**Kick-off: tracked drive module for robots**

School robotics teams keep asking our catalogue desk for a track drive that they can bolt on instead of designing one. We will offer a tracked drive module: one side of a low tank drive, two to a robot, sold without gearbox or motors. Plan on 600 modules a year. Works cost should stay under 300 dollars each.

**Use.** A robot weighs up to 70 kg, so a module carries 35 kg, with a shock factor of three for drops and collisions. It runs indoors on carpet and plywood, in dust, with constant reversing and turning on the spot. It must drive onto a 20 mm step from either end.

**Drive.** The team's gearbox gives 16 N m at 500 rpm. We want at least 1.8 m/s from that.

**Limits.** At most 920 mm long, 130 mm wide and 160 mm high, without the gearbox, and at most 5.5 kg.

**Gearbox interface (fixed).**
- The gearbox sits on the chassis side. Its output is a 1/2 in hex shaft, cut to length, with a 1/4-20 thread in its end.
- It is located by a 1 1/8 in bearing round the shaft and a 7/8 in bearing 40.5 mm above it.
- Four 10-32 screws hold it: two 70.5 mm above the shaft, 63.4 mm apart, and two 18.3 mm below it, 77.2 mm apart. A locating pin may sit 6 mm outboard of each.
- Motor shafts and screw ends stand out of its face, and need clearance.

**Chassis interface (fixed).** Frame members use 1/4 in screws at 50.8 mm pitch. Brackets use #10 screws at 25.4 mm pitch.

**Service.** Students must be able to set the track's tension with hand tools while the module is on the robot.

# The design

**What the load and the gearbox ask for**

With the shock factor, a module sees 35 × 9.81 × 3 = 1,030 N. The gearbox brings 16 N m at 500 rpm. For 1.8 m/s without another reduction, each turn must lay down at least 216 mm of track.

I choose a toothed urethane belt with a rubber tread. A linked track has a hinge pin at every link to wear and to pay for, and a flat belt would need high tension to carry the drive by friction. An H-section belt has a 12.7 mm pitch. On 20 teeth one turn gives 254 mm, so 500 rpm is 2.1 m/s. The pitch radius is 40.4 mm, and 16 N m becomes a belt pull of 396 N.

**Five pulleys, and which one to drive**

Three pulleys stand on the floor, 229 mm apart. One more at each end is raised 26 mm above the road pulleys, which makes a ramp of 12 degrees. Three level pulleys would press 457 mm of tread on the carpet and scrub hard in a turn. I drop the centre one by 4 mm, so the module rocks on it and rests on about half that length. The price is that the centre pulley can carry the whole load alone.

The simplest drive would put the gearbox shaft on a pulley's axis. The end axles lie 68.6 mm below the top edge, and the upper gearbox screws sit 70.5 mm above the shaft, so they would miss the plate by 1.9 mm. A road axle is low enough for those screws, but the belt bends round it by only some 11 degrees, less than one tooth. The end pulley has 168 degrees of wrap, or nine teeth. So the gearbox sits inboard, and a chain takes its torque to the front end pulley.

I use #35 chain on two equal 22-tooth sprockets. They are 72 mm across, smaller than the 79.5 mm pulley. The chain pull is 16 / 0.0335 = 478 N, against a standard minimum breaking load of about 7.8 kN. A loop of 72 pitches wants 238.1 mm between centres. I set them 0.1 mm closer and fit no chain tensioner, so a new chain's slack run sags about 4 mm. A worn chain is replaced.

**Two plates and fixed axles**

The frame is two plates of 3.175 mm aluminium 5052-H32, 825.5 mm long and 124.5 mm high, held 85.7 mm apart by ten hex standoffs. At 600 a year and under 300 dollars, laser cutting and bending need no press tool, while plates milled from thick stock would spend the budget on chips. 5052 takes a bend radius equal to its thickness; 6061-T6 would be likely to crack there. Only the gearbox face and the outer bearing seat go on to a router, because a laser edge is too coarse to locate a bearing.

The inner plate's lower flange turns toward the chassis. Turned inward it would close the chain's lane from below. The outer plate has no chain beside it, so both its flanges turn inward. The plates reach 15 mm past the belt in front, and take a head-on knock first.

The pulleys turn on fixed 3/8 in bolts, each on two shielded ball bearings. The driven axle is the worst, since its chain pulls outside the bearings. Chain and belt together put about 626 N on the inner plate. With 21.6 mm to the nearer bearing's centre that is 13.5 N m, or 160 MPa in the 9.5 mm shank. The nut's clamp of up to 6.3 kN adds 88 MPa. A grade 5 bolt yields above 600 MPa. Spacers and a sleeve carry the clamp through the inner rings only, so tightening the nut doesn't load the balls.

**A belt that must not jump off, and cannot slip on**

A guide 6 mm wide and 4 mm high runs along the middle of the belt, to keep it on the pulleys through skid turns. To lift it over closed pulleys I would need 2π × 4 = 25 mm of spare belt. The tension slot frees only 15. So each pulley is two halves, closed over the guide by six screws.

Eight of the ten halves are the same polycarbonate moulding, and stay so if they pass their test. That is 4,800 shots a year from one tool without slides, which the cost aim favours over ten machined aluminium halves. Each moulding has six tall bosses, which take screws, and six low ones, which pass them. Ribs tie the bosses to the rim, and six necks tie them to the hub. Moulding won't hold a bearing fit, so the seat is bored afterwards.

The driven pulley's two halves are machined from aluminium 6061-T6, since the chain's torque, always reversing, would tire the moulding's necks. They are solid from hub to rim, with threaded holes in place of the tall bosses and counterbored ones in place of the low. The threads facing the chain are free, and hold the sprocket on its spacer.

**Tension from the neighbouring axle**

The rear end axle slides in a level slot in each plate, with 18 mm of travel. A jack screw at the nose would need a bracket there. Instead a bought turnbuckle on each side of the pulley pushes that axle away from the rear road axle. Two of them keep it square. One turn moves the eyes 2.5 mm apart. A slanted slot in each plate lets a wrench reach the turnbuckle's body. The axle nut then locks the setting.

**Input shaft and order of assembly**

The gearbox's bearings enter seats of 22.25 and 28.6 mm in the inner plate. The hex shaft crosses the module to a flanged hex-bore bearing in the outer plate. Moulded spacers place a hub and its sprocket on the shaft, with 0.6 mm of end play.

The gearbox is screwed to the loose inner plate, and the input stack goes onto its shaft. Standoffs, bolts, the first turnbuckle and the far pulley halves are built up on the outer plate. The belt goes on, and the near halves close over its guide. No thread lock goes near them, since it cracks polycarbonate. The driven sprocket, near spacers and second turnbuckle follow, then the inner plate with its gearbox. The chain is wound in last, from below. The module has no wiring; the robot's cables stay on the chassis side.

**Check against the brief**

- Size: met. 825.5 mm long of 920, 116 mm over bolt heads and tips of 130, 145 mm high of 160.
- Mass: not shown yet. About 5.3 kg by estimate, too near 5.5 to count; to be weighed, and the plates lightened if it is over. The driven pulley's aluminium halves weigh 0.33 kg more than mouldings would.
- Speed: met, 2.1 m/s against 1.8.
- Load and torque: the driven axle bears 160 + 88 = 248 MPa of over 600, which leaves room for belt tension and shocks. The chain passes 0.84 kW, or 1.26 with a factor of 1.5 for heavy shock, but is rated near 1.2 when oiled. Its life must be worked out for the real duty, or the chain go up a size. The pulleys, and the wear of the aluminium sprockets, are to be tested. I estimate 6.4 MPa each way at the centre pulley's rib roots under 35 kg, against a fatigue limit near 7. That is too close: if the test fails, thicker ribs or machined halves must follow. Moulded necks on the driven pulley would see about 10 MPa each way at full torque and 4.4 when cruising, and with constant reversing that isn't good enough. So its two halves are aluminium, which adds cost and some mass: 6061-T6 bears about 95 MPa each way, and they are solid where the moulding has necks.
- 20 mm step: with the module rocked toward the step, the ramp still rises to 24 mm at either end of the tension travel. Grip is to be tested, and so is the belt between floor pulleys, where a sharp edge can push it up toward the plates, which clear the floor by 20.3 mm at the centre pulley but, with the module rocked, by only 16.3 at a road pulley. If they touch the edge, the belt needs a support there.
- Turning on the spot: to be tested on carpet.
- Gearbox interface: met in the places of its seats and screws. Motor ends may stand out by no more than the plate's 3.2 mm, since the chain runs close behind some of their holes; their real length must be asked of the buyer.
- Chassis interface: met in part. The #10 holes are there, at 25.4 mm pitch in every flange. The 50.8 mm rows stop at the gearbox face, standoffs take four of their holes, and the chain leaves no room for a nut behind the lower row's front two. At the standoffs, the frame screws hold the frame member as well. They are 1 in long, so behind a member 6.35 mm thick 15.9 mm of thread stays in the standoff, where a 3/4 in screw would leave 9.5; a thicker member needs longer screws. Whether teams can do without the other lost places is a question for the buyer.
- Tension with hand tools: not shown on the robot. It takes room for a wrench on the chassis side, where the axle nut and one turnbuckle are reached; the buyer has yet to confirm that room.
- Dust: the bearings are shielded, but the frame is open and chips can reach belt and chain. To be tested.
- Cost: not costed. Quotes at 600 a year have to be held against the 300 dollars before release.

The weak spot in service is the belt change. The module must be opened, and the belt comes off together with its five pulleys. That is the guide's price; whether teams can bear it is still an open question to the buyer.

design.py (build123d, millimetres) builds the pieces and their assembly, and ends with product, the parts list, where each made piece names the folder of its shop programs. Its other words: bodies: what moves as one, the first standing still; joins: how the copies of a body hold; joints: a tree, each at 0 in the pose drawn; after: joints that move first; holds_by: the pair that keeps a setting, or hand, or load; stops: copies that meet at the end of a range; loops: pins that close a linkage; couples: gears, screws, belts and cables; rolls: how it runs on the floor; order: each copy with the way it comes from, and how far; show: about six seconds of the product at work; comes_out: pulls right out; along: threaded on before the wire is fixed; hosted: borne by the machine named in part_of; bends: pressed aside as the other moves; part_of: the larger machine; in_place: wound, tied or threaded where it sits; carries: the load of its use; yearly: how many are made in a year; spec: the ratings, loads, sizes and flows of such a product; tools: tool points with their payload. Part 1 of 2:

FILE: design.py
"""Module: one side of a low tank drive, with the blue rough-top belt."""

from math import atan2, copysign, cos, degrees, dist, hypot, pi, radians, sin, sqrt, tan

from build123d import *


# Side plates. Places are (x from the centre axle, level), the level negative below the top flange.
SHEET, BEND_R, BEND_K = 3.175, 3.175, 0.38
PLATE_L, PLATE_H, GAP = 825.5, 124.5, 85.725
FLANGE_W, FOOT_L = 18, 457.2
NO_10_HOLE_D, FLANGE_PITCH = 5.1, 25.4  # a free fit for a #10 screw
FLANGE_HOLE_IN = 12.2
INNER_TOP_HOLES, OUTER_TOP_HOLES, FOOT_HOLES = 30, 32, 18
CORNER_R, TIP_R, KNEE_R = 3, 2, 6
NOTCH_W, NOTCH_LEVEL, NOSE_LEVEL = 27, -29, -68.5
KNEE = (355.6, -94.5)
RAMP_END_X = 243  # from here the ramp runs on into the lower bend
RAMP_CORNER_R = 1.6  # where the ramp meets the lower flange
SCREW_HOLE_D, AXLE_HOLE_D, KEY_HOLE_D = 6.6, 9.8, 9.5
STATION_PITCH, STATIONS, ROW_1, ROW_2 = 50.8, 15, -12.9, -28.6
GRID_PITCH, GRID_HOLES = 15.875, 3
WINDOW_AT, WINDOW_SIZE, WINDOW_R = (70, -83.2), (26, 51.4), 2
WRENCH_SLOT_AT, WRENCH_SLOT_L, WRENCH_SLOT_W, WRENCH_SLOT_ANGLE = (274.5, -63.7), 68.5, 9.5, 102
BUMPER_HOLES_X, BUMPER_LEVEL = (389.5, 405.2), -16.5
NOSE_STANDOFF = (405.2, -37.3)
UPPER_STANDOFF_STATIONS = (0, 6, 11, 14)
LOWER_STANDOFFS = [(-304.8, -89.2), (101.6, -107.2), (152.4, -107.2), (304.8, -95.5)]

# Gearbox face. Two seats centre the gearbox: slip fits for its 7/8 in and 1 1/8 in bearings, which enter as deep as the plate is thick.
INPUT_LEVEL, CLUSTER_LEVEL, CLUSTER_SEAT_D, INPUT_SEAT_D = -79.5, -39, 22.25, 28.6
# The gearbox is held at its four corners by 10-32 button head screws, put in from the belt side while the plate is still loose.
# Beside each is a hole for a locating pin. Places are (x from the input, level).
GEARBOX_SCREWS, GEARBOX_PIN_OUT, GEARBOX_PIN_D = [(31.7, -9), (38.6, -97.8)], 6, 3.8
# The heads, 9.2 x 2.6, lie flat on spot faces, clear of the top bend and over 2 from the chain
SPOT_FACE_D, SPOT_FACE_DEPTH = 10, 0.2
# These eight holes take no fastener, since the chain runs behind them: they clear the ends of the motors' shafts and screws.
COLUMN_X, COLUMN_LEVELS, LOW_HOLE = 38.8, (-26, -51.4, -76.8), (55.6, -109.4)

# Axles: 3/8-16 x 4 1/4 in bolts, thin nylon-insert nuts, SAE washers. A thin nut is tightened to 12 N m, and then clamps with 6.3 kN at most.
END_LEVEL, ROAD_LEVEL, CENTRE_DROP = -68.6, -94.7, 4
DRIVE_X, ROAD_X, TENSION_SLOT_X = -351.5, 228.6, (343, 361)
AXLE_D, AXLE_L, AXLE_PITCH, AXLE_THREAD_L = 9.525, 107.95, 25.4 / 16, 25.4
AXLE_AF, AXLE_HEAD_H, NUT_H, NUT_HEX_H = 14.3, 6, 7.1, 4.6
WASHER_D, WASHER_BORE, WASHER_T = 20.6, 10.3, 1.6

# Track belt: ISO 5296 section H, 2 in wide, with a nitrile rough-top tread bonded to its back. It is drawn taut, as it runs
BELT_PITCH, BELT_TEETH, BELT_W, CORD_DEPTH = 12.7, 131, 50.8, 0.686
BELT_TOOTH_H, BELT_TOOTH_TIP, FLANK_ANGLE, BELT_BACK = 2.29, 4.4, 20, 2.2
TREAD_BASE, RIB_H, RIB_ROOT, RIB_TIP, RIBS = 2, 2.2, 6.2, 1.6, 240
KNOBS, KNOB_GAP, KNOB_H = 16, 1.4, 1.4
SEAM_X, SEAM_W, SEAM_DEPTH = -289, 0.6, 1.2
GUIDE_W, GUIDE_H = 6, 4  # K6 centre guide

# Pulley half
PULLEY_TEETH, GROOVE_DEPTH, GROOVE_FLOOR, GROOVE_ROOT_R, TOOTH_TIP_R, TOOTH_CROWN = 20, 3.05, 4.3, 1.2, 1.6, 0.2
HALF_W, DRAFT, SHORT_DRAFT, ROOT_R = 26, 0.6, 2, 0.7
RIM_IN_R, LOBE_AT_R, LOBE_R = 33.2, 33.4, 2.6
WEB_Z, WALL, RIB_T, RIB_TOP, GUIDE_PLAY = 3.4, 2.8, 2.6, 23.5, 0.4
RIB_ROOT_AT_R, RIB_ROOT_R, RIB_FOOT_AT_R, RIB_FOOT_W = 32.6, 1.6, 33.6, 11
HUB_D, SEAT_GRIP, SEAT_PLAY, SHOULDER_D, SHOULDER_H, SLEEVE_HOLE_D = 34, 0.09, 0.1, 24.5, 1, 14.9
BOLT_CIRCLE, BOLTS, BOSS_STAGGER = 47.625, 6, 15
BOSS_D, TALL_BOSS_TOP, LOW_BOSS_TOP, PILOT_D, CLEAR_D = 9.8, 24, 11, 4.1, 5.2
NECK_W, NECK_AT_R, NECK_FLANK_R = 7.8, 19.5, 4
NECK_CORE_D, NECK_CORE_AT_R, NECK_CORE_TOP = 2.8, 17.6, 20.5
SPIGOT_D, SPIGOT_H, SOCKET_D, SOCKET_H = 7.6, 1.6, 7.8, 1.9
# The driven pulley's halves are machined. Their threads lie midway in the holes, in reach of the screws from either end
DRIVEN_GRIP, DRIVEN_RIM_PLAY, DRIVEN_PILOT_D, DRIVEN_ENTRY, DRIVEN_SINK_D = 0.02, 0.05, 4.3, 6, 12

# Bearings: 1614ZZ in the pulleys, FR8ZZ with a 1/2 in hex bore on the input shaft
BEARING_D, BEARING_W, INNER_RING_D, SHIELD_D, SHIELD_SINK, SHIELD_GAP = 28.575, 9.525, 15, 24, 0.4, 0.05
BORE_CORNER_R = 0.64
HEX_BEARING_W, HEX_FLANGE_D, HEX_FLANGE_T, HEX_RING_D = 7.94, 31.1, 1.57, 18.5

# Standoff: fluted 1/2 in hex extrusion.
STANDOFF_AF, STANDOFF_BORE, LEAD_IN = 12.7, 5.6, 0.5
FLUTE_W, FLUTE_VEE, FLUTE_R, FLUTE_EDGE_R, LOBE_TIP_R = 4.4, 2.3, 2, 0.8, 1

# Thread-forming hex washer head screws, 1/4-20 and 10-24: (d, pitch, length, flats, head, washer).
FRAME_SCREW = (6.35, 25.4 / 20, 25.4, 9.525, 5.5, 12.2)  # long enough to hold a frame member under its head
PULLEY_SCREW = (4.83, 25.4 / 24, 31.75, 7.94, 3.9, 9.8)

# Spacers on the axles. The plain ones are as thick as the chain allows, which passes one of them at 2.4
SPACER_D, SPACER_BORE, SPACER_EDGE, EDGE = 12.7, 9.6, 0.15, 0.3
ABUTMENT_D = 14  # of the sleeves and the eye spacers' noses: well outside the corner of the bearing's bore, and inside its shield
COLLAR_D, EYE_PLAY = 19.05, 0.4
NYLON_D, NYLON_BORE, NYLON_T = 22, 14.3, 3.175

# Turnbuckle, 1/4-20 eye and eye, one thread left-handed, between the rear road axle and the tension axle
EYE_D, EYE_W, EYE_BORE, ROD_D, ROD_PITCH, ROD_L = 21, 9.5, 14.2, 6.35, 25.4 / 20, 53
BUCKLE_L, BUCKLE_AF, BUCKLE_NUT_L, BUCKLE_WINDOW_W = 64, 11.1, 10, 6.8

CHAIN_PITCH, CHAIN_LINKS, BUSH_D, CHAIN_IN_W = 9.525, 72, 5.08, 4.78
CHAIN_SLACK = 0.1  # there is no tensioner: the centres are this much closer than the chain asks, and a new chain sags by 2% of its span
LINK_T, LINK_H, LINK_WAIST, LINK_PLAY, PIN_D, PIN_L = 1.27, 8.6, 6.2, 0.1, 3.58, 11.7
SPROCKET_TEETH, SPROCKET_D, SPROCKET_BORE, SEAT_R, SEAT_ANGLE = 22, 72, 28.6, 2.6, 126
# The sprocket spacer and the hex hub each carry a sprocket on a 1 1/8 in pilot.
CARRIER_D, CARRIER_T, CARRIER_BORE, PILOT_FIT_D, CARRIER_SPIGOT_H = 56, 6.35, 22, 28.55, 2.8
CARRIER_RECESS_D, CARRIER_RECESS_H = 34.3, 2.5
HEX_AF, HUB_HEX_AF, HUB_BOSS_D, HUB_MOUTH_D = 12.7, 12.75, 22, 15.4
HEX_SPACER_D, HEX_SPACER_AF, HEX_LONG_L, HEX_SHORT_L, END_PLAY = 18, 13, 25.4, 4.8, 0.6
SHAFT_SHOULDER_D, SHAFT_TAP_L = 17.5, 16
# Flanged button head screw 1/4-20 x 1/2 in, in the shaft's end: it stands out less than the tension axle's head
END_SCREW_D, END_SCREW_PITCH, END_SCREW_L, END_SCREW_KEY = 6.35, 25.4 / 20, 12.7, 3.97
BUTTON_D, BUTTON_H, BUTTON_FLANGE_D, BUTTON_FLANGE_T = 11.1, 3.35, 14.2, 0.9
HUB_SCREW_D, HUB_SCREW_PITCH, HUB_SCREW_L, HUB_SCREW_HEAD, HUB_SCREW_KEY = 4.83, 25.4 / 32, 19.05, 7.9, 3.97
HUB_NUT_AF, HUB_NUT_H, HUB_NUT_HEX_H = 9.525, 6, 4

# Sizes that follow from those above.
BEND_OUT, NEUTRAL_R = BEND_R + SHEET, BEND_R + BEND_K * SHEET
RAMP_IN_BEND = (RAMP_END_X - FOOT_L / 2) * (KNEE[1] + PLATE_H - BEND_OUT) / (KNEE[0] - RAMP_END_X)
PITCH_R = PULLEY_TEETH * BELT_PITCH / (2 * pi)
PULLEY_R = PITCH_R - CORD_DEPTH
TREAD_R = PULLEY_R + BELT_BACK + TREAD_BASE
TOP = TREAD_R + RIB_H + CENTRE_DROP - ROAD_LEVEL
CHAIN_R = CHAIN_PITCH / (2 * sin(pi / SPROCKET_TEETH))
CHAIN_RUN = (CHAIN_LINKS - SPROCKET_TEETH) // 2
INPUT_X = DRIVE_X + sqrt((CHAIN_RUN * CHAIN_PITCH - CHAIN_SLACK) ** 2 - (INPUT_LEVEL - END_LEVEL) ** 2)
SPACER_L = GAP / 2 - HALF_W
SLEEVE_L, SEAT_DEPTH = 2 * (HALF_W - BEARING_W), BEARING_W + SEAT_PLAY
NOSE_L = NYLON_T + EYE_W + EYE_PLAY
BUCKLE_Y = HALF_W + NYLON_T + (EYE_PLAY + EYE_W) / 2
SPROCKET_Y = -HALF_W - CARRIER_T
CARRIER_L = CARRIER_T + HALF_W - TALL_BOSS_TOP
HUB_NOSE_L = GAP / 2 - HEX_SHORT_L + SPROCKET_Y
HUB_BACK_L = GAP / 2 - HEX_FLANGE_T - 2 * HEX_LONG_L - END_PLAY - SPROCKET_Y
SHAFT_L = GAP - HEX_FLANGE_T + HEX_BEARING_W

A1, A2, A3, A4 = (DRIVE_X, END_LEVEL), (-ROAD_X, ROAD_LEVEL), (0, ROAD_LEVEL - CENTRE_DROP), (ROAD_X, ROAD_LEVEL)
INPUT = (INPUT_X, INPUT_LEVEL)
# The tension axle stands where the belt is taut: the rest of its length makes the top run and the rear ramp.
REST = (BELT_TEETH - PULLEY_TEETH) * BELT_PITCH - dist(A1, A2) - dist(A2, A3) - dist(A3, A4) - (ROAD_X - DRIVE_X)
A5 = (ROAD_X + (REST**2 - (END_LEVEL - ROAD_LEVEL) ** 2) / (2 * REST), END_LEVEL)
AXLES = [A1, A2, A3, A4, A5]
LOOP = [A3, A4, A5, A1, A2]
STATION_X = [(k - STATIONS // 2) * STATION_PITCH for k in range(STATIONS)]
STANDOFFS = [(STATION_X[k], ROW_1) for k in UPPER_STANDOFF_STATIONS] + LOWER_STANDOFFS + [(s * NOSE_STANDOFF[0], NOSE_STANDOFF[1]) for s in (-1, 1)]
UP, DOWN = (Align.CENTER, Align.CENTER, Align.MIN), (Align.CENTER, Align.CENTER, Align.MAX)


def heading(a, b):
    return degrees(atan2(b[1] - a[1], b[0] - a[0]))


def polar(centre, radius, angle):
    return centre[0] + radius * cos(radians(angle)), centre[1] + radius * sin(radians(angle))


def wraps():
    """Each pulley along the belt: its centre, the angle at which the belt meets it, its wrap, and the next centre."""
    for before, centre, after in zip(LOOP[-1:] + LOOP, LOOP, LOOP[1:] + LOOP):
        yield centre, heading(before, centre) - 90, (heading(centre, after) - heading(before, centre)) % 360, after


def belt_stations(count, radius):
    """Evenly spaced places round the belt, from under the centre pulley: (point on the line of the axles, outward angle)."""
    step = (sum(dist(centre, after) for centre, _, _, after in wraps()) + 2 * pi * radius) / count
    places, ahead = [], radians(next(wraps())[2] / 2) * radius
    for centre, start, wrap, after in wraps():
        while ahead < radians(wrap) * radius:
            places.append((centre, start + degrees(ahead / radius)))
            ahead += step
        ahead -= radians(wrap) * radius
        while ahead < dist(centre, after):
            places.append((polar(centre, ahead, start + wrap + 90), start + wrap))
            ahead += step
        ahead -= dist(centre, after)
    return places[:count]


def pulley_turn(axle):
    """The angle at which a pulley's grooves take the belt's teeth."""
    point, angle = min(belt_stations(BELT_TEETH, PITCH_R), key=lambda place: dist(place[0], axle))
    along = (point[1] - axle[1]) * cos(radians(angle)) - (point[0] - axle[0]) * sin(radians(angle))
    return (angle + degrees(along / PITCH_R) - 180 / PULLEY_TEETH) % (360 / PULLEY_TEETH)


def belt_line(radius):
    """The face inside a line that runs round the five axles at this radius."""
    with BuildSketch() as face:
        with BuildLine():
            for centre, start, wrap, after in wraps():
                CenterArc(centre, radius, start, wrap)
                Line(polar(centre, radius, start + wrap), polar(after, radius, start + wrap))
        make_face()
    return face.sketch


def web_corners(notched):
    """The right half of a plate's web, from the top bend to the lower one: (x, level, corner radius)."""
    nose = PLATE_L / 2
    top = [(nose - NOTCH_W, -BEND_OUT, 0), (nose - NOTCH_W, NOTCH_LEVEL, TIP_R), (nose, NOTCH_LEVEL, CORNER_R)] if notched else [(nose, -BEND_OUT, 0)]
    return top + [(nose, NOSE_LEVEL, CORNER_R), (*KNEE, KNEE_R), (RAMP_END_X, BEND_OUT - PLATE_H, 0)]


def beside_input(x, level, d):
    return [(INPUT_X + s * x, level, d) for s in (-1, 1)]


def shared_holes():
    """(x, level, diameter) of the holes that both plates have."""
    return [(*at, SCREW_HOLE_D) for at in STANDOFFS] + [(*at, AXLE_HOLE_D) for at in AXLES[:4]]


def inner_holes():
    free = [k for k, x in enumerate(STATION_X) if abs(x - INPUT_X) > STATION_PITCH]
    return (shared_holes()
            + [(STATION_X[k], ROW_1, SCREW_HOLE_D) for k in free if k not in UPPER_STANDOFF_STATIONS]
            + [(STATION_X[k], ROW_2, SCREW_HOLE_D) for k in free]
            + [(s * (ROAD_X - i * GRID_PITCH), ROAD_LEVEL + j * GRID_PITCH, SCREW_HOLE_D) for s in (-1, 1) for i in range(GRID_HOLES) for j in range(GRID_HOLES) if i or j]
            + [hole for level in COLUMN_LEVELS for hole in beside_input(COLUMN_X, level, KEY_HOLE_D)]
            + beside_input(*LOW_HOLE, KEY_HOLE_D))


def gearbox_seats():
    return [(INPUT_X, CLUSTER_LEVEL, CLUSTER_SEAT_D), (*INPUT, INPUT_SEAT_D)]


def gearbox_screw_holes():
    return [hole for x, level in GEARBOX_SCREWS for hole in beside_input(x, level, NO_10_HOLE_D)]


def gearbox_pin_holes():
    return [hole for x, level in GEARBOX_SCREWS for hole in beside_input(x + GEARBOX_PIN_OUT, level, GEARBOX_PIN_D)]


def outer_holes():
    return (shared_holes() + beside_input(COLUMN_X, COLUMN_LEVELS[0], KEY_HOLE_D)
            # A key retightens the lower gearbox screws through these two, and the upper ones from between the top flanges
            + beside_input(*GEARBOX_SCREWS[1], KEY_HOLE_D)
            + [(x, ROW_1, SCREW_HOLE_D) for k, x in enumerate(STATION_X) if k not in UPPER_STANDOFF_STATIONS]
            + [(s * x, BUMPER_LEVEL, SCREW_HOLE_D) for s in (-1, 1) for x in BUMPER_HOLES_X])


# The tension axle's slot, and the slot through which a wrench turns the turnbuckle: (centre, length, width, angle).
SLOTS = [((sum(TENSION_SLOT_X) / 2, END_LEVEL), TENSION_SLOT_X[1] - TENSION_SLOT_X[0] + AXLE_HOLE_D, AXLE_HOLE_D, 0),
         (WRENCH_SLOT_AT, WRENCH_SLOT_L, WRENCH_SLOT_W, WRENCH_SLOT_ANGLE)]


def rounded_polygon(corners):
    with BuildSketch() as face:
        Polygon(*[corner[:2] for corner in corners], align=None)
        for x, y, r in corners:
            if r:
                fillet(face.vertices().sort_by_distance((x, y, 0))[0], r)
    return face.sketch


def web_sketch(notched, holes):
    right = web_corners(notched)
    outline = rounded_polygon([(-x, y, r) for x, y, r in right] + right[::-1])
    with BuildSketch() as web:
        add(outline)
        for d in sorted({hole[2] for hole in holes}):
            with Locations(*[hole[:2] for hole in holes if hole[2] == d]):
                Circle(d / 2, mode=Mode.SUBTRACT)
        for centre, length, width, angle in SLOTS:
            with Locations(centre):
                SlotOverall(length, width, rotation=angle, mode=Mode.SUBTRACT)
    return web.sketch


def bend_section():
    with BuildSketch() as section:
        with Locations((0, BEND_OUT)):
            Circle(BEND_OUT)
            Circle(BEND_R, mode=Mode.SUBTRACT)
        Rectangle(BEND_OUT, BEND_OUT, align=Align.MIN, mode=Mode.INTERSECT)
    return section.sketch


def flange(length, holes, corner_r):
    """A bend and its flange with a row of holes: it leaves the web (z = 0 to SHEET) at y = 0 and turns up to +z."""
    bend = bend_section()
    with BuildPart() as part:
        with BuildSketch(Plane.YZ):
            add(bend)
            with Locations((BEND_R, BEND_OUT)):
                Rectangle(SHEET, FLANGE_W - BEND_OUT, align=Align.MIN)
        extrude(amount=length / 2, both=True)
        fillet(part.edges().filter_by(Axis.Y).group_by(Axis.Z)[-1], corner_r)
        with BuildSketch(Plane.XZ):
            with Locations((0, FLANGE_HOLE_IN)), GridLocations(FLANGE_PITCH, 0, holes, 1):
                Circle(NO_10_HOLE_D / 2)
        extrude(amount=-BEND_OUT, mode=Mode.SUBTRACT)
    return part.part


def foot_flange():
    """The lower flange. At each end the ramp's edge winds on into the bend, and meets the flange's end in a radius."""
    straight, bend, steps = flange(FOOT_L, FOOT_HOLES, CORNER_R), Plane.YZ.offset(FOOT_L / 2) * bend_section(), 4
    run, twist = RAMP_END_X - FOOT_L / 2, degrees(RAMP_IN_BEND / NEUTRAL_R)
    with BuildPart() as tail:
        extrude(bend, amount=run)
        for k in range(steps + 1):
            with BuildSketch(Plane.YZ.offset(RAMP_END_X - run * k / steps)):
                with Locations(Location((0, BEND_OUT), twist * k / steps)):
                    Rectangle(2 * BEND_OUT, 2 * BEND_OUT, align=(Align.MIN, Align.MAX))
        loft(mode=Mode.SUBTRACT)
        mirror(about=Plane.YZ)
    corner = polar((0, BEND_OUT), BEND_R + SHEET / 2, twist - 90)
    with BuildPart() as part:
        add([straight, tail.part])
        fillet([part.edges().sort_by_distance((s * FOOT_L / 2, *corner))[0] for s in (-1, 1)], RAMP_CORNER_R)
    return part.part


def make_inner_plate():
    """Its top flange turns toward the belt, its foot toward the chassis."""
    top = flange(PLATE_L - 2 * NOTCH_W, INNER_TOP_HOLES, TIP_R)
    foot = foot_flange()
    web = web_sketch(True, inner_holes() + gearbox_screw_holes() + gearbox_pin_holes())
    with BuildPart() as part:
        with BuildSketch():
            add(web)
            with Locations(WINDOW_AT):
                RectangleRounded(*WINDOW_SIZE, WINDOW_R, mode=Mode.SUBTRACT)
        extrude(amount=SHEET)
        for x, level, d in gearbox_seats():
            with Locations((x, level, SHEET)):
                CounterSinkHole(d / 2, d / 2 + EDGE, counter_sink_angle=90)
        add(Location((0, -BEND_OUT, SHEET), (0, 180, 0)) * top)
        add(Location((0, BEND_OUT - PLATE_H, 0), (0, 0, 180)) * foot)
        with Locations(*[(x, level, SPOT_FACE_DEPTH) for x, level, _ in gearbox_screw_holes()]):
            Cylinder(SPOT_FACE_D / 2, BEND_R, align=DOWN, mode=Mode.SUBTRACT)
    return part.part


def make_outer_plate():
    """A channel: both flanges turn toward the belt. The hex bearing is a slip fit in its seat, with its flange inside."""
    top = flange(PLATE_L, OUTER_TOP_HOLES, TIP_R)
    foot = foot_flange()  # its length is the inner plate's
    web = web_sketch(False, outer_holes())
    with BuildPart() as part:
        extrude(web, amount=SHEET, dir=(0, 0, 1))
        with Locations((*INPUT, SHEET)):
            CounterSinkHole(INPUT_SEAT_D / 2, INPUT_SEAT_D / 2 + EDGE, counter_sink_angle=90)
        add(Location((0, -BEND_OUT, 0)) * top)
        add(Location((0, BEND_OUT - PLATE_H, 0), (0, 0, 180)) * foot)
    return part.part


def standoff_corners():
    """The extrusion's outline: (x, y, corner radius)."""
    flat = STANDOFF_AF / 2
    side = [(flat, -FLUTE_W / 2, FLUTE_EDGE_R), (flat - FLUTE_VEE, 0, FLUTE_R), (flat, FLUTE_W / 2, FLUTE_EDGE_R), (flat, flat * tan(radians(30)), LOBE_TIP_R)]
    return [(*polar(polar((0, 0), out, angle), along, angle + 90), r) for angle in range(30, 360, 60) for out, along, r in side]


def make_standoff():
    section = rounded_polygon(standoff_corners())
    with BuildPart() as part:
        extrude(section, amount=GAP / 2, both=True)
        Cylinder(STANDOFF_BORE / 2, GAP, mode=Mode.SUBTRACT)
        chamfer([e for e in part.edges().filter_by(GeomType.CIRCLE) if e.is_closed], LEAD_IN)
    return part.part


def guide_flank():
    """The half of the guide's groove that a pulley half has: (radius, z) at its floor and at the tooth tips."""
    depth = GUIDE_H + GUIDE_PLAY
    return (PULLEY_R - depth, WEB_Z - depth * tan(radians(FLANK_ANGLE))), (PULLEY_R, WEB_Z)


def pulley_grooves(draft=DRAFT):
    """The grooves' outline at the outer face, where the draft has opened them most."""
    opened, flank = (HALF_W - WEB_Z) * tan(radians(draft)), radians(FLANK_ANGLE)
    floor = GROOVE_FLOOR / 2 + opened * (1 - sin(flank)) / cos(flank)
    lip = GROOVE_DEPTH - TOOTH_CROWN
    mouth = floor + lip * tan(flank)
    side = [(0, floor, GROOVE_ROOT_R), (lip, mouth, TOOTH_TIP_R), (lip, mouth + TOOTH_TIP_R, 0), (2 * GROOVE_DEPTH, mouth + TOOTH_TIP_R, 0)]
    groove = rounded_polygon([(x, -y, r) for x, y, r in side] + side[::-1])
    with BuildSketch(Plane.XY.offset(HALF_W)) as grooves:
        with PolarLocations(PULLEY_R - GROOVE_DEPTH - opened, PULLEY_TEETH, start_angle=180 / PULLEY_TEETH):
            add(groove)
    return grooves.sketch


def core_pin(radius, depth):
    """A round pocket with draft, and with a radius at its floor."""
    with BuildPart() as part:
        Cone(radius - depth * tan(radians(DRAFT)), radius, depth, align=UP)
        fillet(part.edges().sort_by(Axis.Z)[0], ROOT_R)
    return part.part


def rim_rib(boss):
    """A rib's outline, from a tall boss at this angle to the groove on +x. Its flanks curve out into the rim, and leave no notch there."""
    centre = polar((0, 0), BOLT_CIRCLE / 2, boss)
    way = heading(centre, (RIM_IN_R, 0))

    def flank(s):
        x, y = polar(centre, RIB_T / 2, way + 90 * s)
        return [(x, y, 0), (RIB_ROOT_AT_R, y + (RIB_ROOT_AT_R - x) * tan(radians(way)), RIB_ROOT_R), (RIB_FOOT_AT_R, s * RIB_FOOT_W / 2, 0)]

    return rounded_polygon(flank(-1) + flank(1)[::-1])


def rim_ribs(lobe):
    """Two ribs fan out from each tall boss to the grooves on either side of it, so that every tooth has a rib beside it. They run out into the lobes"""
    tooth = 360 // PULLEY_TEETH
    outlines = {groove: rim_rib(boss - groove) for boss in range(-BOSS_STAGGER, 180 - BOSS_STAGGER, 360 // BOLTS)
                for groove in range(tooth // 2 - 180, 180, tooth) if 0 < abs(boss - groove) <= tooth}
    with BuildPart() as part:
        for groove, outline in outlines.items():
            with BuildSketch():
                with PolarLocations(0, 2, groove):
                    add(outline)
            extrude(amount=RIB_TOP - WEB_Z - WALL, taper=DRAFT)
        with PolarLocations(LOBE_AT_R, PULLEY_TEETH):
            add(lobe, mode=Mode.SUBTRACT)
    return part.part


def boss_neck():
    """The outline between the hub and a tall boss on +x. It takes the belt's pull to the bearing, and its flanks curve out into both"""
    flanks = [(NECK_AT_R, s * (NECK_W / 2 + NECK_FLANK_R)) for s in (-1, 1)]
    with BuildSketch() as neck:
        Polygon((0, 0), flanks[0], (BOLT_CIRCLE / 2, 0), flanks[1], align=None)
        with Locations(*flanks):
            Circle(NECK_FLANK_R, mode=Mode.SUBTRACT)
    return neck.sketch


def make_pulley_half():
    """z = 0 is the joint. Turned over about x, its low bosses and spigots meet its twin's tall bosses and sockets."""
    lean, steep = tan(radians(DRAFT)), tan(radians(SHORT_DRAFT))
    web_top, seat_z = WEB_Z + WALL, HALF_W - SEAT_DEPTH
    (floor_r, floor_z), tip = guide_flank()
    skirt_r, seat_r, pocket = floor_r - WALL, (BEARING_D - SEAT_GRIP) / 2, HALF_W - web_top
    grooves, well, lobe = pulley_grooves(), core_pin(RIM_IN_R, pocket), core_pin(LOBE_R, pocket)
    ribs, neck, neck_core = rim_ribs(lobe), boss_neck(), core_pin(NECK_CORE_D / 2, NECK_CORE_TOP)
    with BuildPart() as part:
        # Rim, its grooves, and the pocket that keeps its wall even under each tooth
        with BuildSketch(Plane.XZ):
            Polygon((0, WEB_Z), (skirt_r - WEB_Z * steep, WEB_Z), (skirt_r, 0), (floor_r - floor_z * steep, 0), (floor_r, floor_z), tip,
                    (PULLEY_R - (HALF_W - WEB_Z) * lean, HALF_W), (0, HALF_W), align=None)
        revolve(axis=Axis.Z)
        extrude(grooves, amount=-HALF_W, taper=DRAFT, mode=Mode.SUBTRACT)
        with Locations((0, 0, web_top)):
            add(well, mode=Mode.SUBTRACT)
            with PolarLocations(LOBE_AT_R, PULLEY_TEETH):
                add(lobe, mode=Mode.SUBTRACT)
        # Hub and bosses, above and below the web
        for d, circle, count, angle, top in ((HUB_D, 0, 1, 0, HALF_W), (BOSS_D, BOLT_CIRCLE, BOLTS, -BOSS_STAGGER, TALL_BOSS_TOP), (BOSS_D, BOLT_CIRCLE, BOLTS, BOSS_STAGGER, LOW_BOSS_TOP)):
            root = d / 2 + (top - web_top) * lean
            with PolarLocations(circle / 2, count, angle):
                Cone(root - WEB_Z * steep, root, WEB_Z, align=UP)
                with Locations((0, 0, web_top)):
                    Cone(root, d / 2, top - web_top, align=UP)
        fillet([edge for edge in part.edges().filter_by(GeomType.CIRCLE) if edge.is_closed and WEB_Z - 0.01 < edge.center().Z < web_top + 0.01], ROOT_R)
        # A neck joins each tall boss to the hub, and ribs tie it to the rim under two grooves
        with BuildSketch(Plane.XY.offset(web_top)):
            with PolarLocations(0, BOLTS, -BOSS_STAGGER):
                add(neck)
        extrude(amount=TALL_BOSS_TOP - web_top, taper=DRAFT)
        with Locations((0, 0, web_top)):
            add(ribs)
        # The necks are cored from the joint side, and stay solid at the top
        with PolarLocations(NECK_CORE_AT_R, BOLTS, -BOSS_STAGGER):
            with Locations(Location((0, 0, NECK_CORE_TOP), (180, 0, 0))):
                add(neck_core, mode=Mode.SUBTRACT)
        # Bearing seat: the bearing is pressed in flush, and is caught between this shoulder and its axle spacer; a web keeps the sleeve near the axis
        with BuildSketch(Plane.XZ):
            under = seat_z - SHOULDER_H - WALL
            Polygon((0, 0), (seat_r + under * lean, 0), (seat_r, under), (SLEEVE_HOLE_D / 2, under), (SLEEVE_HOLE_D / 2 + WALL * steep, seat_z - SHOULDER_H),
                    (SHOULDER_D / 2 - SHOULDER_H, seat_z - SHOULDER_H), (SHOULDER_D / 2, seat_z), (seat_r, seat_z), (seat_r, HALF_W - LEAD_IN),
                    (seat_r + LEAD_IN, HALF_W), (0, HALF_W), align=None)
        revolve(axis=Axis.Z, mode=Mode.SUBTRACT)
        # Two spigots and two sockets let the halves close only with their teeth in line
        with PolarLocations(BOLT_CIRCLE / 2, 2, BOSS_STAGGER):
            Cone(SPIGOT_D / 2 - SPIGOT_H * steep, SPIGOT_D / 2, SPIGOT_H, align=DOWN)
        with PolarLocations(BOLT_CIRCLE / 2, 2, -BOSS_STAGGER):
            Cone(SOCKET_D / 2, SOCKET_D / 2 - SOCKET_H * steep, SOCKET_H, align=UP, mode=Mode.SUBTRACT)
        with PolarLocations(BOLT_CIRCLE / 2, BOLTS, BOSS_STAGGER):
            with Locations((0, 0, LOW_BOSS_TOP)):
                Cone(CLEAR_D / 2 + (LOW_BOSS_TOP + SPIGOT_H) * lean, CLEAR_D / 2, LOW_BOSS_TOP + SPIGOT_H, align=DOWN, mode=Mode.SUBTRACT)
        with PolarLocations(BOLT_CIRCLE / 2, BOLTS, -BOSS_STAGGER):
            waist = TALL_BOSS_TOP / 2
            with Locations((0, 0, waist)):
                Cone(PILOT_D / 2, PILOT_D / 2 + waist * lean, waist, align=UP, mode=Mode.SUBTRACT)
                Cone(PILOT_D / 2 + waist * lean, PILOT_D / 2, waist, align=DOWN, mode=Mode.SUBTRACT)
    return part.part


def make_driven_half():
    """The driven pulley's half, turned and milled from bar. Holes stand in for the moulding's bosses, and solid metal for its ribs and necks."""
    seat_z, seat_r, rim_r = HALF_W - SEAT_DEPTH, (BEARING_D - DRIVEN_GRIP) / 2, PULLEY_R - DRIVEN_RIM_PLAY
    under, floor = seat_z - SHOULDER_H - WALL, guide_flank()[0]
    blank = turned([(seat_r, 0), (floor[0], 0), floor, (rim_r, WEB_Z), (rim_r, HALF_W), (RIM_IN_R, HALF_W), (RIM_IN_R, TALL_BOSS_TOP),
                    (HUB_D / 2, TALL_BOSS_TOP), (HUB_D / 2, HALF_W), (seat_r + LEAD_IN, HALF_W), (seat_r, HALF_W - LEAD_IN), (seat_r, seat_z),
                    (SHOULDER_D / 2, seat_z), (SHOULDER_D / 2, seat_z - SHOULDER_H), (SLEEVE_HOLE_D / 2, seat_z - SHOULDER_H), (SLEEVE_HOLE_D / 2, under), (seat_r, under)])
    grooves = pulley_grooves(0)
    with BuildPart() as part:
        add(blank)
        extrude(grooves, amount=-HALF_W, mode=Mode.SUBTRACT)
        with PolarLocations(BOLT_CIRCLE / 2, 2, BOSS_STAGGER):
            Cylinder(SPIGOT_D / 2, SPIGOT_H, align=DOWN)
        with PolarLocations(BOLT_CIRCLE / 2, 2, -BOSS_STAGGER):
            Cylinder(SOCKET_D / 2, SOCKET_H, align=UP, mode=Mode.SUBTRACT)
        # These holes pass the pulley screws, and sink their heads with room for a socket
        with PolarLocations(BOLT_CIRCLE / 2, BOLTS, BOSS_STAGGER):
            with Locations((0, 0, LOW_BOSS_TOP)):
                Cylinder(CLEAR_D / 2, LOW_BOSS_TOP + SPIGOT_H, align=DOWN, mode=Mode.SUBTRACT)
                Cylinder(DRIVEN_SINK_D / 2, HALF_W - LOW_BOSS_TOP, align=UP, mode=Mode.SUBTRACT)
        # These take the threads
        with PolarLocations(BOLT_CIRCLE / 2, BOLTS, -BOSS_STAGGER):
            Cylinder(DRIVEN_PILOT_D / 2, TALL_BOSS_TOP, align=UP, mode=Mode.SUBTRACT)
            Cylinder(CLEAR_D / 2, DRIVEN_ENTRY, align=UP, mode=Mode.SUBTRACT)
            with Locations((0, 0, TALL_BOSS_TOP)):
                Cylinder(CLEAR_D / 2, DRIVEN_ENTRY, align=DOWN, mode=Mode.SUBTRACT)
    return part.part


def cogged_line(count, spaced_at, radius, cog):
    """The face inside a line of cogs round the belt. cog: its corners (outward, along) from the line at this radius."""
    with BuildSketch() as face:
        Polygon(*[polar(polar(point, radius + out, angle), along, angle + 90) for point, angle in belt_stations(count, spaced_at) for out, along in cog], align=None)
    return face.sketch


def make_track_belt():
    flank, sunk = tan(radians(FLANK_ANGLE)), BELT_BACK / 2
    tip, root = BELT_TOOTH_TIP / 2, BELT_TOOTH_TIP / 2 + (BELT_TOOTH_H + sunk) * flank
    teeth = cogged_line(BELT_TEETH, PITCH_R, PULLEY_R, [(sunk, -root), (-BELT_TOOTH_H, -tip), (-BELT_TOOTH_H, tip), (sunk, root)])
    lands, back = belt_line(PULLEY_R), belt_line(PULLEY_R + BELT_BACK)
    with BuildSketch() as inside:
        add(lands)
        add(teeth, mode=Mode.INTERSECT)
    with BuildPart() as part:
        with BuildSketch():
            add(back)
            add(inside.sketch, mode=Mode.SUBTRACT)
        extrude(amount=BELT_W / 2, both=True)
        # The centre guide runs in the groove between the pulley halves
        path = lands.wire()
        with BuildSketch(Plane(path @ 0, x_dir=(0, 0, 1), z_dir=path % 0)):
            Polygon((GUIDE_W / 2 + sunk * flank, sunk), (-GUIDE_W / 2 - sunk * flank, sunk), (GUIDE_H * flank - GUIDE_W / 2, -GUIDE_H), (GUIDE_W / 2 - GUIDE_H * flank, -GUIDE_H), align=None)
        sweep(path=path)
    return part.part


def tread_rib():
    """A cross rib that stands out along +x from the tread's base, with its crest notched into knobs."""
    sunk = TREAD_BASE / 4
    with BuildPart() as part:
        with BuildSketch():
            Polygon((-sunk, -RIB_ROOT / 2), (RIB_H, -RIB_TIP / 2), (RIB_H, RIB_TIP / 2), (-sunk, RIB_ROOT / 2), align=None)
        extrude(amount=BELT_W / 2, both=True)
        with BuildSketch(Plane.XZ):
            with GridLocations(0, BELT_W / KNOBS, 1, KNOBS - 1):
                Polygon((RIB_H - KNOB_H, 0), (RIB_H, -KNOB_GAP / 2), (RIB_H, KNOB_GAP / 2), align=None)
        extrude(amount=RIB_ROOT, both=True, mode=Mode.SUBTRACT)
    return part.part


def make_tread():
    """Rough top: rows of knobs on a band, whose ends meet in a seam between two rows."""
    base, back, rib = belt_line(TREAD_R), belt_line(PULLEY_R + BELT_BACK), tread_rib()
    rows_and_gaps = [Location(polar(point, TREAD_R, angle), angle) for point, angle in belt_stations(2 * RIBS, TREAD_R)]
    seam = min(rows_and_gaps[1::2], key=lambda gap: (gap.position - Vector(SEAM_X, -PLATE_H)).length)
    with BuildPart() as part:
        with BuildSketch():
            add(base)
            add(back, mode=Mode.SUBTRACT)
            with Locations(seam):
                Rectangle(2 * SEAM_DEPTH, SEAM_W, mode=Mode.SUBTRACT)
        extrude(amount=BELT_W / 2, both=True)
        with Locations(*rows_and_gaps[::2]):
            add(rib)
    return part.part


def sprocket_gap():
    """One side of a tooth gap that lies on +x: its root, the end of its ISO 606 seat, and the tip corner of its straight flank."""
    seat = polar((CHAIN_R, 0), SEAT_R, 180 - SEAT_ANGLE / 2)
    flank = 90 - SEAT_ANGLE / 2
    along = seat[0] * cos(radians(flank)) + seat[1] * sin(radians(flank))
    return (CHAIN_R - SEAT_R, 0), seat, polar(seat, sqrt(along**2 + (SPROCKET_D / 2) ** 2 - hypot(*seat) ** 2) - along, flank)


def make_sprocket():
    root, seat, tip = sprocket_gap()
    with BuildSketch() as gap:
        with BuildLine():
            ThreePointArc((seat[0], -seat[1]), root, seat)
            out = polar(tip, 1, 90 - SEAT_ANGLE / 2)
            Polyline(seat, out, (out[0], -out[1]), (seat[0], -seat[1]))
        make_face()
    with BuildPart() as part:
        with BuildSketch():
            Circle(SPROCKET_D / 2)
            with PolarLocations(0, SPROCKET_TEETH):
                add(gap.sketch, mode=Mode.SUBTRACT)
            Circle(SPROCKET_BORE / 2, mode=Mode.SUBTRACT)
            with PolarLocations(BOLT_CIRCLE / 2, BOLTS):
                Circle(CLEAR_D / 2, mode=Mode.SUBTRACT)
        extrude(amount=SHEET)
    return part.part


SPROCKET_TURN = pulley_turn(A1) - BOSS_STAGGER
INPUT_TURN = SPROCKET_TURN + degrees(CHAIN_SLACK / CHAIN_R)


def chain_run(a, b, links):
    """The pins between two sprockets. The run sags by as much as its links are too long."""
    spare = max(1 - dist(a, b) / (links * CHAIN_PITCH), 0)
    kink, pins = copysign(degrees(sqrt(24 * spare / (links**2 - 1))), a[0] - b[0]), [a]
    for k in range(links - 1):
        pins.append(polar(pins[-1], CHAIN_PITCH, heading(a, b) + kink * ((links - 1) / 2 - k)))
    return pins[1:]


def chain_pins():
    """The input pulls the lower run taut; the upper one hangs, and so takes one more tooth at the pulley."""
    step, half = 360 / SPROCKET_TEETH, SPROCKET_TEETH // 2
    top = round((heading(A1, INPUT) + 90 - SPROCKET_TURN) / step)
    driven = [polar(A1, CHAIN_R, SPROCKET_TURN + (top + k) * step) for k in range(-1, half + 1)]
    driver = [polar(INPUT, CHAIN_R, INPUT_TURN + (top + half + k) * step) for k in range(half + 1)]
    return driven + chain_run(driven[-1], driver[0], CHAIN_RUN) + driver + chain_run(driver[-1], driven[0], CHAIN_RUN - 1)


def make_chain():
    # One solid, without the clip of its connecting link
    pins = chain_pins()
    links = [Location(a, heading(a, b)) for a, b in zip(pins, pins[1:] + pins)]
    neck_r = ((CHAIN_PITCH / 2) ** 2 + (LINK_WAIST / 2) ** 2 - (LINK_H / 2) ** 2) / (LINK_H - LINK_WAIST)
    lean = heading((0, 0), (CHAIN_PITCH / 2, LINK_WAIST / 2 + neck_r))
    x, y = polar((0, 0), LINK_H / 2, lean)
    with BuildSketch() as link:
        with BuildLine():
            ThreePointArc((x, y), (-LINK_H / 2, 0), (x, -y))
            ThreePointArc((x, -y), (CHAIN_PITCH / 2, -LINK_WAIST / 2), (CHAIN_PITCH - x, -y))
            ThreePointArc((CHAIN_PITCH - x, -y), (CHAIN_PITCH + LINK_H / 2, 0), (CHAIN_PITCH - x, y))
            ThreePointArc((CHAIN_PITCH - x, y), (CHAIN_PITCH / 2, LINK_WAIST / 2), (x, y))
        make_face()
    with BuildPart() as part:
        for places, inside in ((links[::2], CHAIN_IN_W / 2), (links[1::2], CHAIN_IN_W / 2 + LINK_T + LINK_PLAY)):
            with BuildSketch(Plane.XY.offset(inside), Plane.XY.offset(-inside - LINK_T)):
                with Locations(*places):
                    add(link.sketch)
        extrude(amount=LINK_T)
        with Locations(*pins):
            Cylinder(BUSH_D / 2, CHAIN_IN_W)
            Cylinder(PIN_D / 2, PIN_L)
    return part.part


def tube_profile(d, bore, length, edge):
    """The half section (radius, z) of a turned spacer with its outer edges broken."""
    return [(bore / 2, 0), (d / 2 - edge, 0), (d / 2, edge), (d / 2, length - edge), (d / 2 - edge, length), (bore / 2, length)]


def turned(profile):
    with BuildPart() as part:
        with BuildSketch(Plane.XZ):
            Polygon(*profile, align=None)
        revolve(axis=Axis.Z)
    return part.part


def make_axle_spacer():
    return turned(tube_profile(SPACER_D, SPACER_BORE, SPACER_L, SPACER_EDGE))


def make_bearing_sleeve():
    """It is longer than the seats' shoulders are apart, so the bolt's clamp goes from one inner ring to the other, past the balls"""
    return turned(tube_profile(ABUTMENT_D, SPACER_BORE, SLEEVE_L, EDGE))


def make_eye_spacer():
    """Its collar bears on the plate; the turnbuckle's eye and the nylon spacer ride on its nose, which takes the bolt's clamp past them to the bearing."""
    collar = SPACER_L - NOSE_L
    return turned([(SPACER_BORE / 2, 0), (COLLAR_D / 2 - EDGE, 0), (COLLAR_D / 2, EDGE), (COLLAR_D / 2, collar - EDGE), (COLLAR_D / 2 - EDGE, collar),
                   (ABUTMENT_D / 2, collar), (ABUTMENT_D / 2, SPACER_L - EDGE), (ABUTMENT_D / 2 - EDGE, SPACER_L), (SPACER_BORE / 2, SPACER_L)])


def make_sprocket_spacer():
    """It stands on the driven pulley's solid face. Its recess centres on the hub, and its spigot centres the sprocket."""
    top = CARRIER_L + CARRIER_SPIGOT_H
    with BuildPart() as part:
        with BuildSketch(Plane.XZ):
            Polygon((CARRIER_RECESS_D / 2 + LEAD_IN, 0), (CARRIER_D / 2 - EDGE, 0), (CARRIER_D / 2, EDGE), (CARRIER_D / 2, CARRIER_L - EDGE),
                    (CARRIER_D / 2 - EDGE, CARRIER_L), (PILOT_FIT_D / 2, CARRIER_L), (PILOT_FIT_D / 2, top - LEAD_IN), (PILOT_FIT_D / 2 - LEAD_IN, top),
                    (CARRIER_BORE / 2, top), (CARRIER_BORE / 2, CARRIER_RECESS_H), (CARRIER_RECESS_D / 2, CARRIER_RECESS_H), (CARRIER_RECESS_D / 2, LEAD_IN), align=None)
        revolve(axis=Axis.Z)
        with PolarLocations(BOLT_CIRCLE / 2, BOLTS):
            Cylinder(CLEAR_D / 2, CARRIER_L, align=UP, mode=Mode.SUBTRACT)
    return part.part


def make_hex_hub():
    """z = 0 is the face that takes the sprocket. The bore fits a 1/2 in hex shaft."""
    with BuildPart() as part:
        with BuildSketch(Plane.XZ):
            Polygon((0, HUB_MOUTH_D / 2 - HUB_BACK_L), (HUB_MOUTH_D / 2, -HUB_BACK_L), (HUB_BOSS_D / 2 - LEAD_IN, -HUB_BACK_L), (HUB_BOSS_D / 2, LEAD_IN - HUB_BACK_L), (HUB_BOSS_D / 2, -CARRIER_T),
                    (CARRIER_D / 2 - EDGE, -CARRIER_T), (CARRIER_D / 2, EDGE - CARRIER_T), (CARRIER_D / 2, -EDGE), (CARRIER_D / 2 - EDGE, 0),
                    (PILOT_FIT_D / 2, 0), (PILOT_FIT_D / 2, HUB_NOSE_L - LEAD_IN), (PILOT_FIT_D / 2 - LEAD_IN, HUB_NOSE_L),
                    (HUB_MOUTH_D / 2, HUB_NOSE_L), (0, HUB_NOSE_L - HUB_MOUTH_D / 2), align=None)
        revolve(axis=Axis.Z)
        with BuildSketch():
            RegularPolygon(HUB_HEX_AF / 2, 6, major_radius=False)
        extrude(amount=HUB_BACK_L, both=True, mode=Mode.SUBTRACT)
        with PolarLocations(BOLT_CIRCLE / 2, BOLTS):
            Cylinder(CLEAR_D / 2, CARRIER_T, align=DOWN, mode=Mode.SUBTRACT)
    return part.part


def hex_bored(d, flats, length, mouths):
    """A ring for a 1/2 in hex shaft, with a lead-in at the ends named (0 its foot, -1 its top)."""
    with BuildPart() as part:
        with BuildSketch():
            Circle(d / 2)
            RegularPolygon(flats / 2, 6, major_radius=False, mode=Mode.SUBTRACT)
        extrude(amount=length)
        chamfer([edge for end in mouths for edge in part.faces().sort_by(Axis.Z)[end].inner_wires()[0].edges()], LEAD_IN)
    return part.part


def make_long_hex_spacer():
    return hex_bored(HEX_SPACER_D, HEX_SPACER_AF, HEX_LONG_L, (0, -1))


def make_short_hex_spacer():
    return hex_bored(HEX_SPACER_D, HEX_SPACER_AF, HEX_SHORT_L, (0, -1))


def make_gearbox_shaft():
    """The output shaft of the robot's gearbox, drawn from the mounting face inward; z = 0 is its shoulder."""
    with BuildPart() as part:
        with BuildSketch():
            RegularPolygon(HEX_AF / 2, 6, major_radius=False)
        extrude(amount=-SHAFT_L)
        chamfer(part.edges().group_by(Axis.Z)[0], LEAD_IN)
        Cylinder(SHAFT_SHOULDER_D / 2, SHEET, align=UP)
        with Locations((0, 0, -SHAFT_L)):
            Cylinder(END_SCREW_D / 2, SHAFT_TAP_L, align=UP, mode=Mode.SUBTRACT)
    return part.part


def ring(d, bore, height):
    with BuildPart() as part:
        Cylinder(d / 2, height, align=UP)
        Cylinder(bore / 2, height, align=UP, mode=Mode.SUBTRACT)
    return part.part


def shielded_ring(bore, width):
    """The half section of a bearing's outer ring with its sunk shields."""
    r = bore / 2 + SHIELD_GAP
    return [(r, SHIELD_SINK), (SHIELD_D / 2, SHIELD_SINK), (SHIELD_D / 2, 0), (BEARING_D / 2 - EDGE, 0), (BEARING_D / 2, EDGE), (BEARING_D / 2, width - EDGE),
            (BEARING_D / 2 - EDGE, width), (SHIELD_D / 2, width), (SHIELD_D / 2, width - SHIELD_SINK), (r, width - SHIELD_SINK)]


def make_bearing_outer_ring():
    return turned(shielded_ring(INNER_RING_D, BEARING_W))


def make_bearing_inner_ring():
    with BuildPart() as part:
        Cylinder(INNER_RING_D / 2, BEARING_W, align=UP)
        Cylinder(AXLE_D / 2, BEARING_W, align=UP, mode=Mode.SUBTRACT)
        fillet(part.edges().filter_by(GeomType.CIRCLE).group_by(SortBy.RADIUS)[0], BORE_CORNER_R)
    return part.part


def make_hex_bearing_outer_ring():
    race, rim = turned(shielded_ring(HEX_RING_D, HEX_BEARING_W)), ring(HEX_FLANGE_D, SHIELD_D, HEX_FLANGE_T)
    with BuildPart() as part:
        add([race, rim])
    return part.part


def make_hex_bearing_inner_ring():
    return hex_bored(HEX_RING_D, HUB_HEX_AF, HEX_BEARING_W, (0,))


def hexagon(flats, height):
    """A hexagon from z = 0 up, its upper corners turned off at 30 degrees."""
    corner = flats / sqrt(3)
    blank = turned([(0, 0), (corner + 0.1, 0), (corner + 0.1, height - (corner + 0.2 - flats / 2) * tan(radians(30))), (flats / 2 - 0.1, height), (0, height)])
    with BuildPart() as part:
        with BuildSketch():
            RegularPolygon(flats / 2, 6, major_radius=False)
        extrude(amount=height)
        add(blank, mode=Mode.INTERSECT)
    return part.part


def washer_head_screw(d, pitch, length, flats, head, washer):
    hex_head = hexagon(flats, head)
    with BuildPart() as part:
        Cylinder(d / 2, length, align=DOWN)
        chamfer(part.edges().sort_by(Axis.Z)[0], pitch / 2)
        Cylinder(washer / 2, head / 5, align=UP)
        add(hex_head)
        with Locations((0, 0, head)):
            Cone(0.36 * flats, 0.42 * flats, head / 14, align=DOWN, mode=Mode.SUBTRACT)
    return part.part


def make_frame_screw():
    return washer_head_screw(*FRAME_SCREW)


def make_pulley_screw():
    return washer_head_screw(*PULLEY_SCREW)


def make_axle_bolt():
    head = hexagon(AXLE_AF, AXLE_HEAD_H)
    with BuildPart() as part:
        Cylinder(AXLE_D / 2, AXLE_L, align=DOWN)
        chamfer(part.edges().sort_by(Axis.Z)[0], AXLE_PITCH / 2)
        add(head)
    return part.part

def lock_nut(d, flats, height, hex_height):
    body = hexagon(flats, hex_height)
    with BuildPart() as part:
        Cylinder(0.47 * flats, height, align=UP)
        fillet(part.edges().sort_by(Axis.Z)[-1], flats / 12)
        add(body)
        Cylinder(d / 2, height, align=UP, mode=Mode.SUBTRACT)
    return part.part


def make_axle_nut():
    return lock_nut(AXLE_D, AXLE_AF, NUT_H, NUT_HEX_H)


def make_hub_nut():
    return lock_nut(HUB_SCREW_D, HUB_NUT_AF, HUB_NUT_H, HUB_NUT_HEX_H)


def make_hub_screw():
    with BuildPart() as part:
        Cylinder(HUB_SCREW_HEAD / 2, HUB_SCREW_D, align=UP)
        Cylinder(HUB_SCREW_D / 2, HUB_SCREW_L, align=DOWN)
        with BuildSketch(Plane.XY.offset(HUB_SCREW_D)):
            RegularPolygon(HUB_SCREW_KEY / 2, 6, major_radius=False)
        extrude(amount=-HUB_SCREW_D / 2, mode=Mode.SUBTRACT)
    return part.part


def make_shaft_screw():
    with BuildPart() as part:
        Cylinder(BUTTON_D / 2, BUTTON_H, align=UP)
        fillet(part.edges().sort_by(Axis.Z)[-1], BUTTON_H - BUTTON_FLANGE_T - EDGE)
        Cylinder(BUTTON_FLANGE_D / 2, BUTTON_FLANGE_T, align=UP)
        Cylinder(END_SCREW_D / 2, END_SCREW_L, align=DOWN)
        with BuildSketch(Plane.XY.offset(BUTTON_H)):
            RegularPolygon(END_SCREW_KEY / 2, 6, major_radius=False)
        extrude(amount=BUTTON_FLANGE_T - BUTTON_H, mode=Mode.SUBTRACT)
    return part.part


def make_axle_washer():
    return ring(WASHER_D, WASHER_BORE, WASHER_T)


def make_nylon_spacer():
    return ring(NYLON_D, NYLON_BORE, NYLON_T)


def make_turnbuckle_eye():
    with BuildPart() as part:
        Cylinder(EYE_D / 2, EYE_W)
        fillet(part.edges().filter_by(GeomType.CIRCLE), EYE_W / 8)
        with BuildSketch(Plane.YZ.offset(EYE_D / 2 - 1)):
            Circle(ROD_D / 2)
        extrude(amount=ROD_L - EYE_D / 2 + 1)
        Cylinder(EYE_BORE / 2, EYE_W, mode=Mode.SUBTRACT)
        chamfer(part.edges(Select.LAST).filter_by(GeomType.CIRCLE), LEAD_IN)
    return part.part


def make_turnbuckle_body():
    with BuildPart() as part:
        with BuildSketch(Plane.YZ):
            RegularPolygon(BUCKLE_AF / 2, 6, major_radius=False)
            Circle(ROD_D / 2, mode=Mode.SUBTRACT)
        extrude(amount=BUCKLE_L / 2, both=True)
        with BuildSketch():
            RectangleRounded(BUCKLE_L - 2 * BUCKLE_NUT_L, BUCKLE_WINDOW_W, 1)
        extrude(amount=BUCKLE_AF, both=True, mode=Mode.SUBTRACT)
    return part.part


def near(at, y, turn=0):
    """A place on the module, with the piece's +z toward the chassis side."""
    return Location((at[0], y, TOP + at[1]), (90, 0, turn))


def far(at, y, turn=0):
    """The same place turned over: the piece's +z points to the outer side."""
    return near(at, y, turn) * Rot(180, 0, 0)


def bolt_circle(centre, turn):
    return [polar(centre, BOLT_CIRCLE / 2, turn + k * 360 / BOLTS) for k in range(BOLTS)]


FACE = GAP / 2 + SHEET
BUCKLE_ANGLE = heading(A4, A5)
BUCKLE_AT = polar(A4, dist(A4, A5) / 2, BUCKLE_ANGLE)
SIDES = ((near, -1), (far, 1))


def standoff_turn(at):
    """The standoff beside the tension pulley shows it a flat; the others lie with a flat on top."""
    return heading(at, (TENSION_SLOT_X[0], END_LEVEL)) - 30 if at == LOWER_STANDOFFS[-1] else 0


if __name__ == "__main__":
    standoff, frame_screw, half, pulley_screw = make_standoff(), make_frame_screw(), make_pulley_half(), make_pulley_screw()
    outer_ring, inner_ring, sleeve = make_bearing_outer_ring(), make_bearing_inner_ring(), make_bearing_sleeve()
    bolt, nut, washer, spacer, eye_spacer = make_axle_bolt(), make_axle_nut(), make_axle_washer(), make_axle_spacer(), make_eye_spacer()
    nylon, eye, buckle, sprocket = make_nylon_spacer(), make_turnbuckle_eye(), make_turnbuckle_body(), make_sprocket()
    hub_screw, hub_nut, long_spacer, driven_half = make_hub_screw(), make_hub_nut(), make_long_hex_spacer(), make_driven_half()
    assembly = Compound(children=[
        near((0, 0), -GAP / 2) * make_inner_plate(),  # Inner plate-1
        near((0, 0), FACE) * make_outer_plate(),  # Outer plate-1
        *[near(at, 0, standoff_turn(at)) * standoff for at in STANDOFFS],  # Standoff
        *[side(at, s * FACE) * frame_screw for side, s in SIDES for at in STANDOFFS],  # Frame screw
        *[far(at, FACE + WASHER_T * (at == A5)) * bolt for at in AXLES],  # Axle bolt
        *[near(at, -FACE - WASHER_T * (at == A5)) * nut for at in AXLES],  # Axle nut
        *[side(A5, s * FACE) * washer for side, s in SIDES],  # Axle washer
        *[side(at, s * HALF_W) * spacer for at in AXLES[:3] for side, s in SIDES],  # Axle spacer
        *[side(at, s * GAP / 2) * Rot(180, 0, 0) * eye_spacer for at in AXLES[3:] for side, s in SIDES],  # Eye spacer
        *[side(at, s * HALF_W) * nylon for at in AXLES[3:] for side, s in SIDES],  # Nylon spacer
        *[side(A1, 0, pulley_turn(A1)) * driven_half for side, s in SIDES],  # Driven half
        *[side(at, 0, pulley_turn(at)) * half for at in AXLES[1:] for side, s in SIDES],  # Pulley half
        *[near(hole, -LOW_BOSS_TOP) * pulley_screw for at in AXLES for hole in bolt_circle(at, pulley_turn(at) + BOSS_STAGGER)],  # Pulley screw
        *[side(at, s * SLEEVE_L / 2) * outer_ring for at in AXLES for side, s in SIDES],  # Bearing outer ring
        *[side(at, s * SLEEVE_L / 2) * inner_ring for at in AXLES for side, s in SIDES],  # Bearing inner ring
        *[near(at, SLEEVE_L / 2) * sleeve for at in AXLES],  # Bearing sleeve
        near((0, 0), 0) * make_track_belt(),  # Track belt-1
        near((0, 0), 0) * make_tread(),  # Tread-1
        *[near(A4, s * BUCKLE_Y, BUCKLE_ANGLE) * eye for s in (-1, 1)],  # Turnbuckle anchor eye
        *[near(BUCKLE_AT, s * BUCKLE_Y, BUCKLE_ANGLE) * buckle for s in (-1, 1)],  # Turnbuckle body
        *[near(A5, s * BUCKLE_Y, BUCKLE_ANGLE + 180) * eye for s in (-1, 1)],  # Turnbuckle push eye
        near(A1, -TALL_BOSS_TOP, SPROCKET_TURN) * make_sprocket_spacer(),  # Sprocket spacer-1
        *[near(at, SPROCKET_Y, turn) * sprocket for at, turn in ((A1, SPROCKET_TURN), (INPUT, INPUT_TURN))],  # Sprocket
        *[near(hole, SPROCKET_Y - SHEET) * pulley_screw for hole in bolt_circle(A1, SPROCKET_TURN)],  # Sprocket screw
        near((0, 0), SPROCKET_Y - SHEET / 2) * make_chain(),  # Chain-1
        near(INPUT, SPROCKET_Y, INPUT_TURN) * make_hex_hub(),  # Hex hub-1
        *[near(hole, SPROCKET_Y - SHEET) * hub_screw for hole in bolt_circle(INPUT, INPUT_TURN)],  # Hub screw
        *[far(hole, SPROCKET_Y + CARRIER_T) * hub_nut for hole in bolt_circle(INPUT, INPUT_TURN)],  # Hub nut
        near(INPUT, -GAP / 2, INPUT_TURN) * make_gearbox_shaft(),  # Gearbox shaft-1
        far(INPUT, -GAP / 2, INPUT_TURN) * make_short_hex_spacer(),  # Short hex spacer-1
        *[far(INPUT, SPROCKET_Y + HUB_BACK_L + k * HEX_LONG_L, INPUT_TURN) * long_spacer for k in range(2)],  # Long hex spacer
        far(INPUT, GAP / 2 - HEX_FLANGE_T) * make_hex_bearing_outer_ring(),  # Hex bearing outer ring-1
        far(INPUT, GAP / 2 - HEX_FLANGE_T, INPUT_TURN) * make_hex_bearing_inner_ring(),  # Hex bearing inner ring-1
        far(INPUT, SHAFT_L - GAP / 2) * make_shaft_screw(),  # Shaft screw-1
    ])


def copies(name, *numbers):
    return [f"{name}-{n}" for n in numbers]


def point(at, y=0):
    return [at[0], y, TOP + at[1]]


def thread(male, d, pitch, start, end):
    return {"male": male, "d": d, "pitch": pitch, "from": start, "to": end}


def forming_thread(screw):
    return [thread(True, screw[0], -screw[1], [0, 0, 0], [0, 0, -screw[2]])]


def made(folder, material, finish):
    return {"folder": folder, "material": material, "finish": finish}


def bought(name, grams, material="steel", finish="zinc steel", **more):
    return {"bought": name, "grams": grams, "material": material, "finish": finish, **more}


def pair(name, k):
    """The near and the far copy on axle k."""
    return copies(name, 2 * k - 1, 2 * k)


def six(name, k=1):
    return copies(name, *range(BOLTS * (k - 1) + 1, BOLTS * k + 1))


def half_name(n):
    """The first two of the ten halves are the driven pulley's."""
    return f"Driven half-{n}" if n < 3 else f"Pulley half-{n - 2}"


def pulley_halves(k):
    return [half_name(2 * k - 1), half_name(2 * k)]


def pulley(k):
    return pulley_halves(k) + pair("Bearing outer ring", k) + six("Pulley screw", k)


def bearing(n):
    return [f"Bearing outer ring-{n}", f"Bearing inner ring-{n}"]


def turnbuckle(n):
    return [f"Turnbuckle anchor eye-{n}", f"Turnbuckle body-{n}", f"Turnbuckle push eye-{n}"]


def put(names, way, travel):
    return {"put": names, "from": way, "travel": travel}
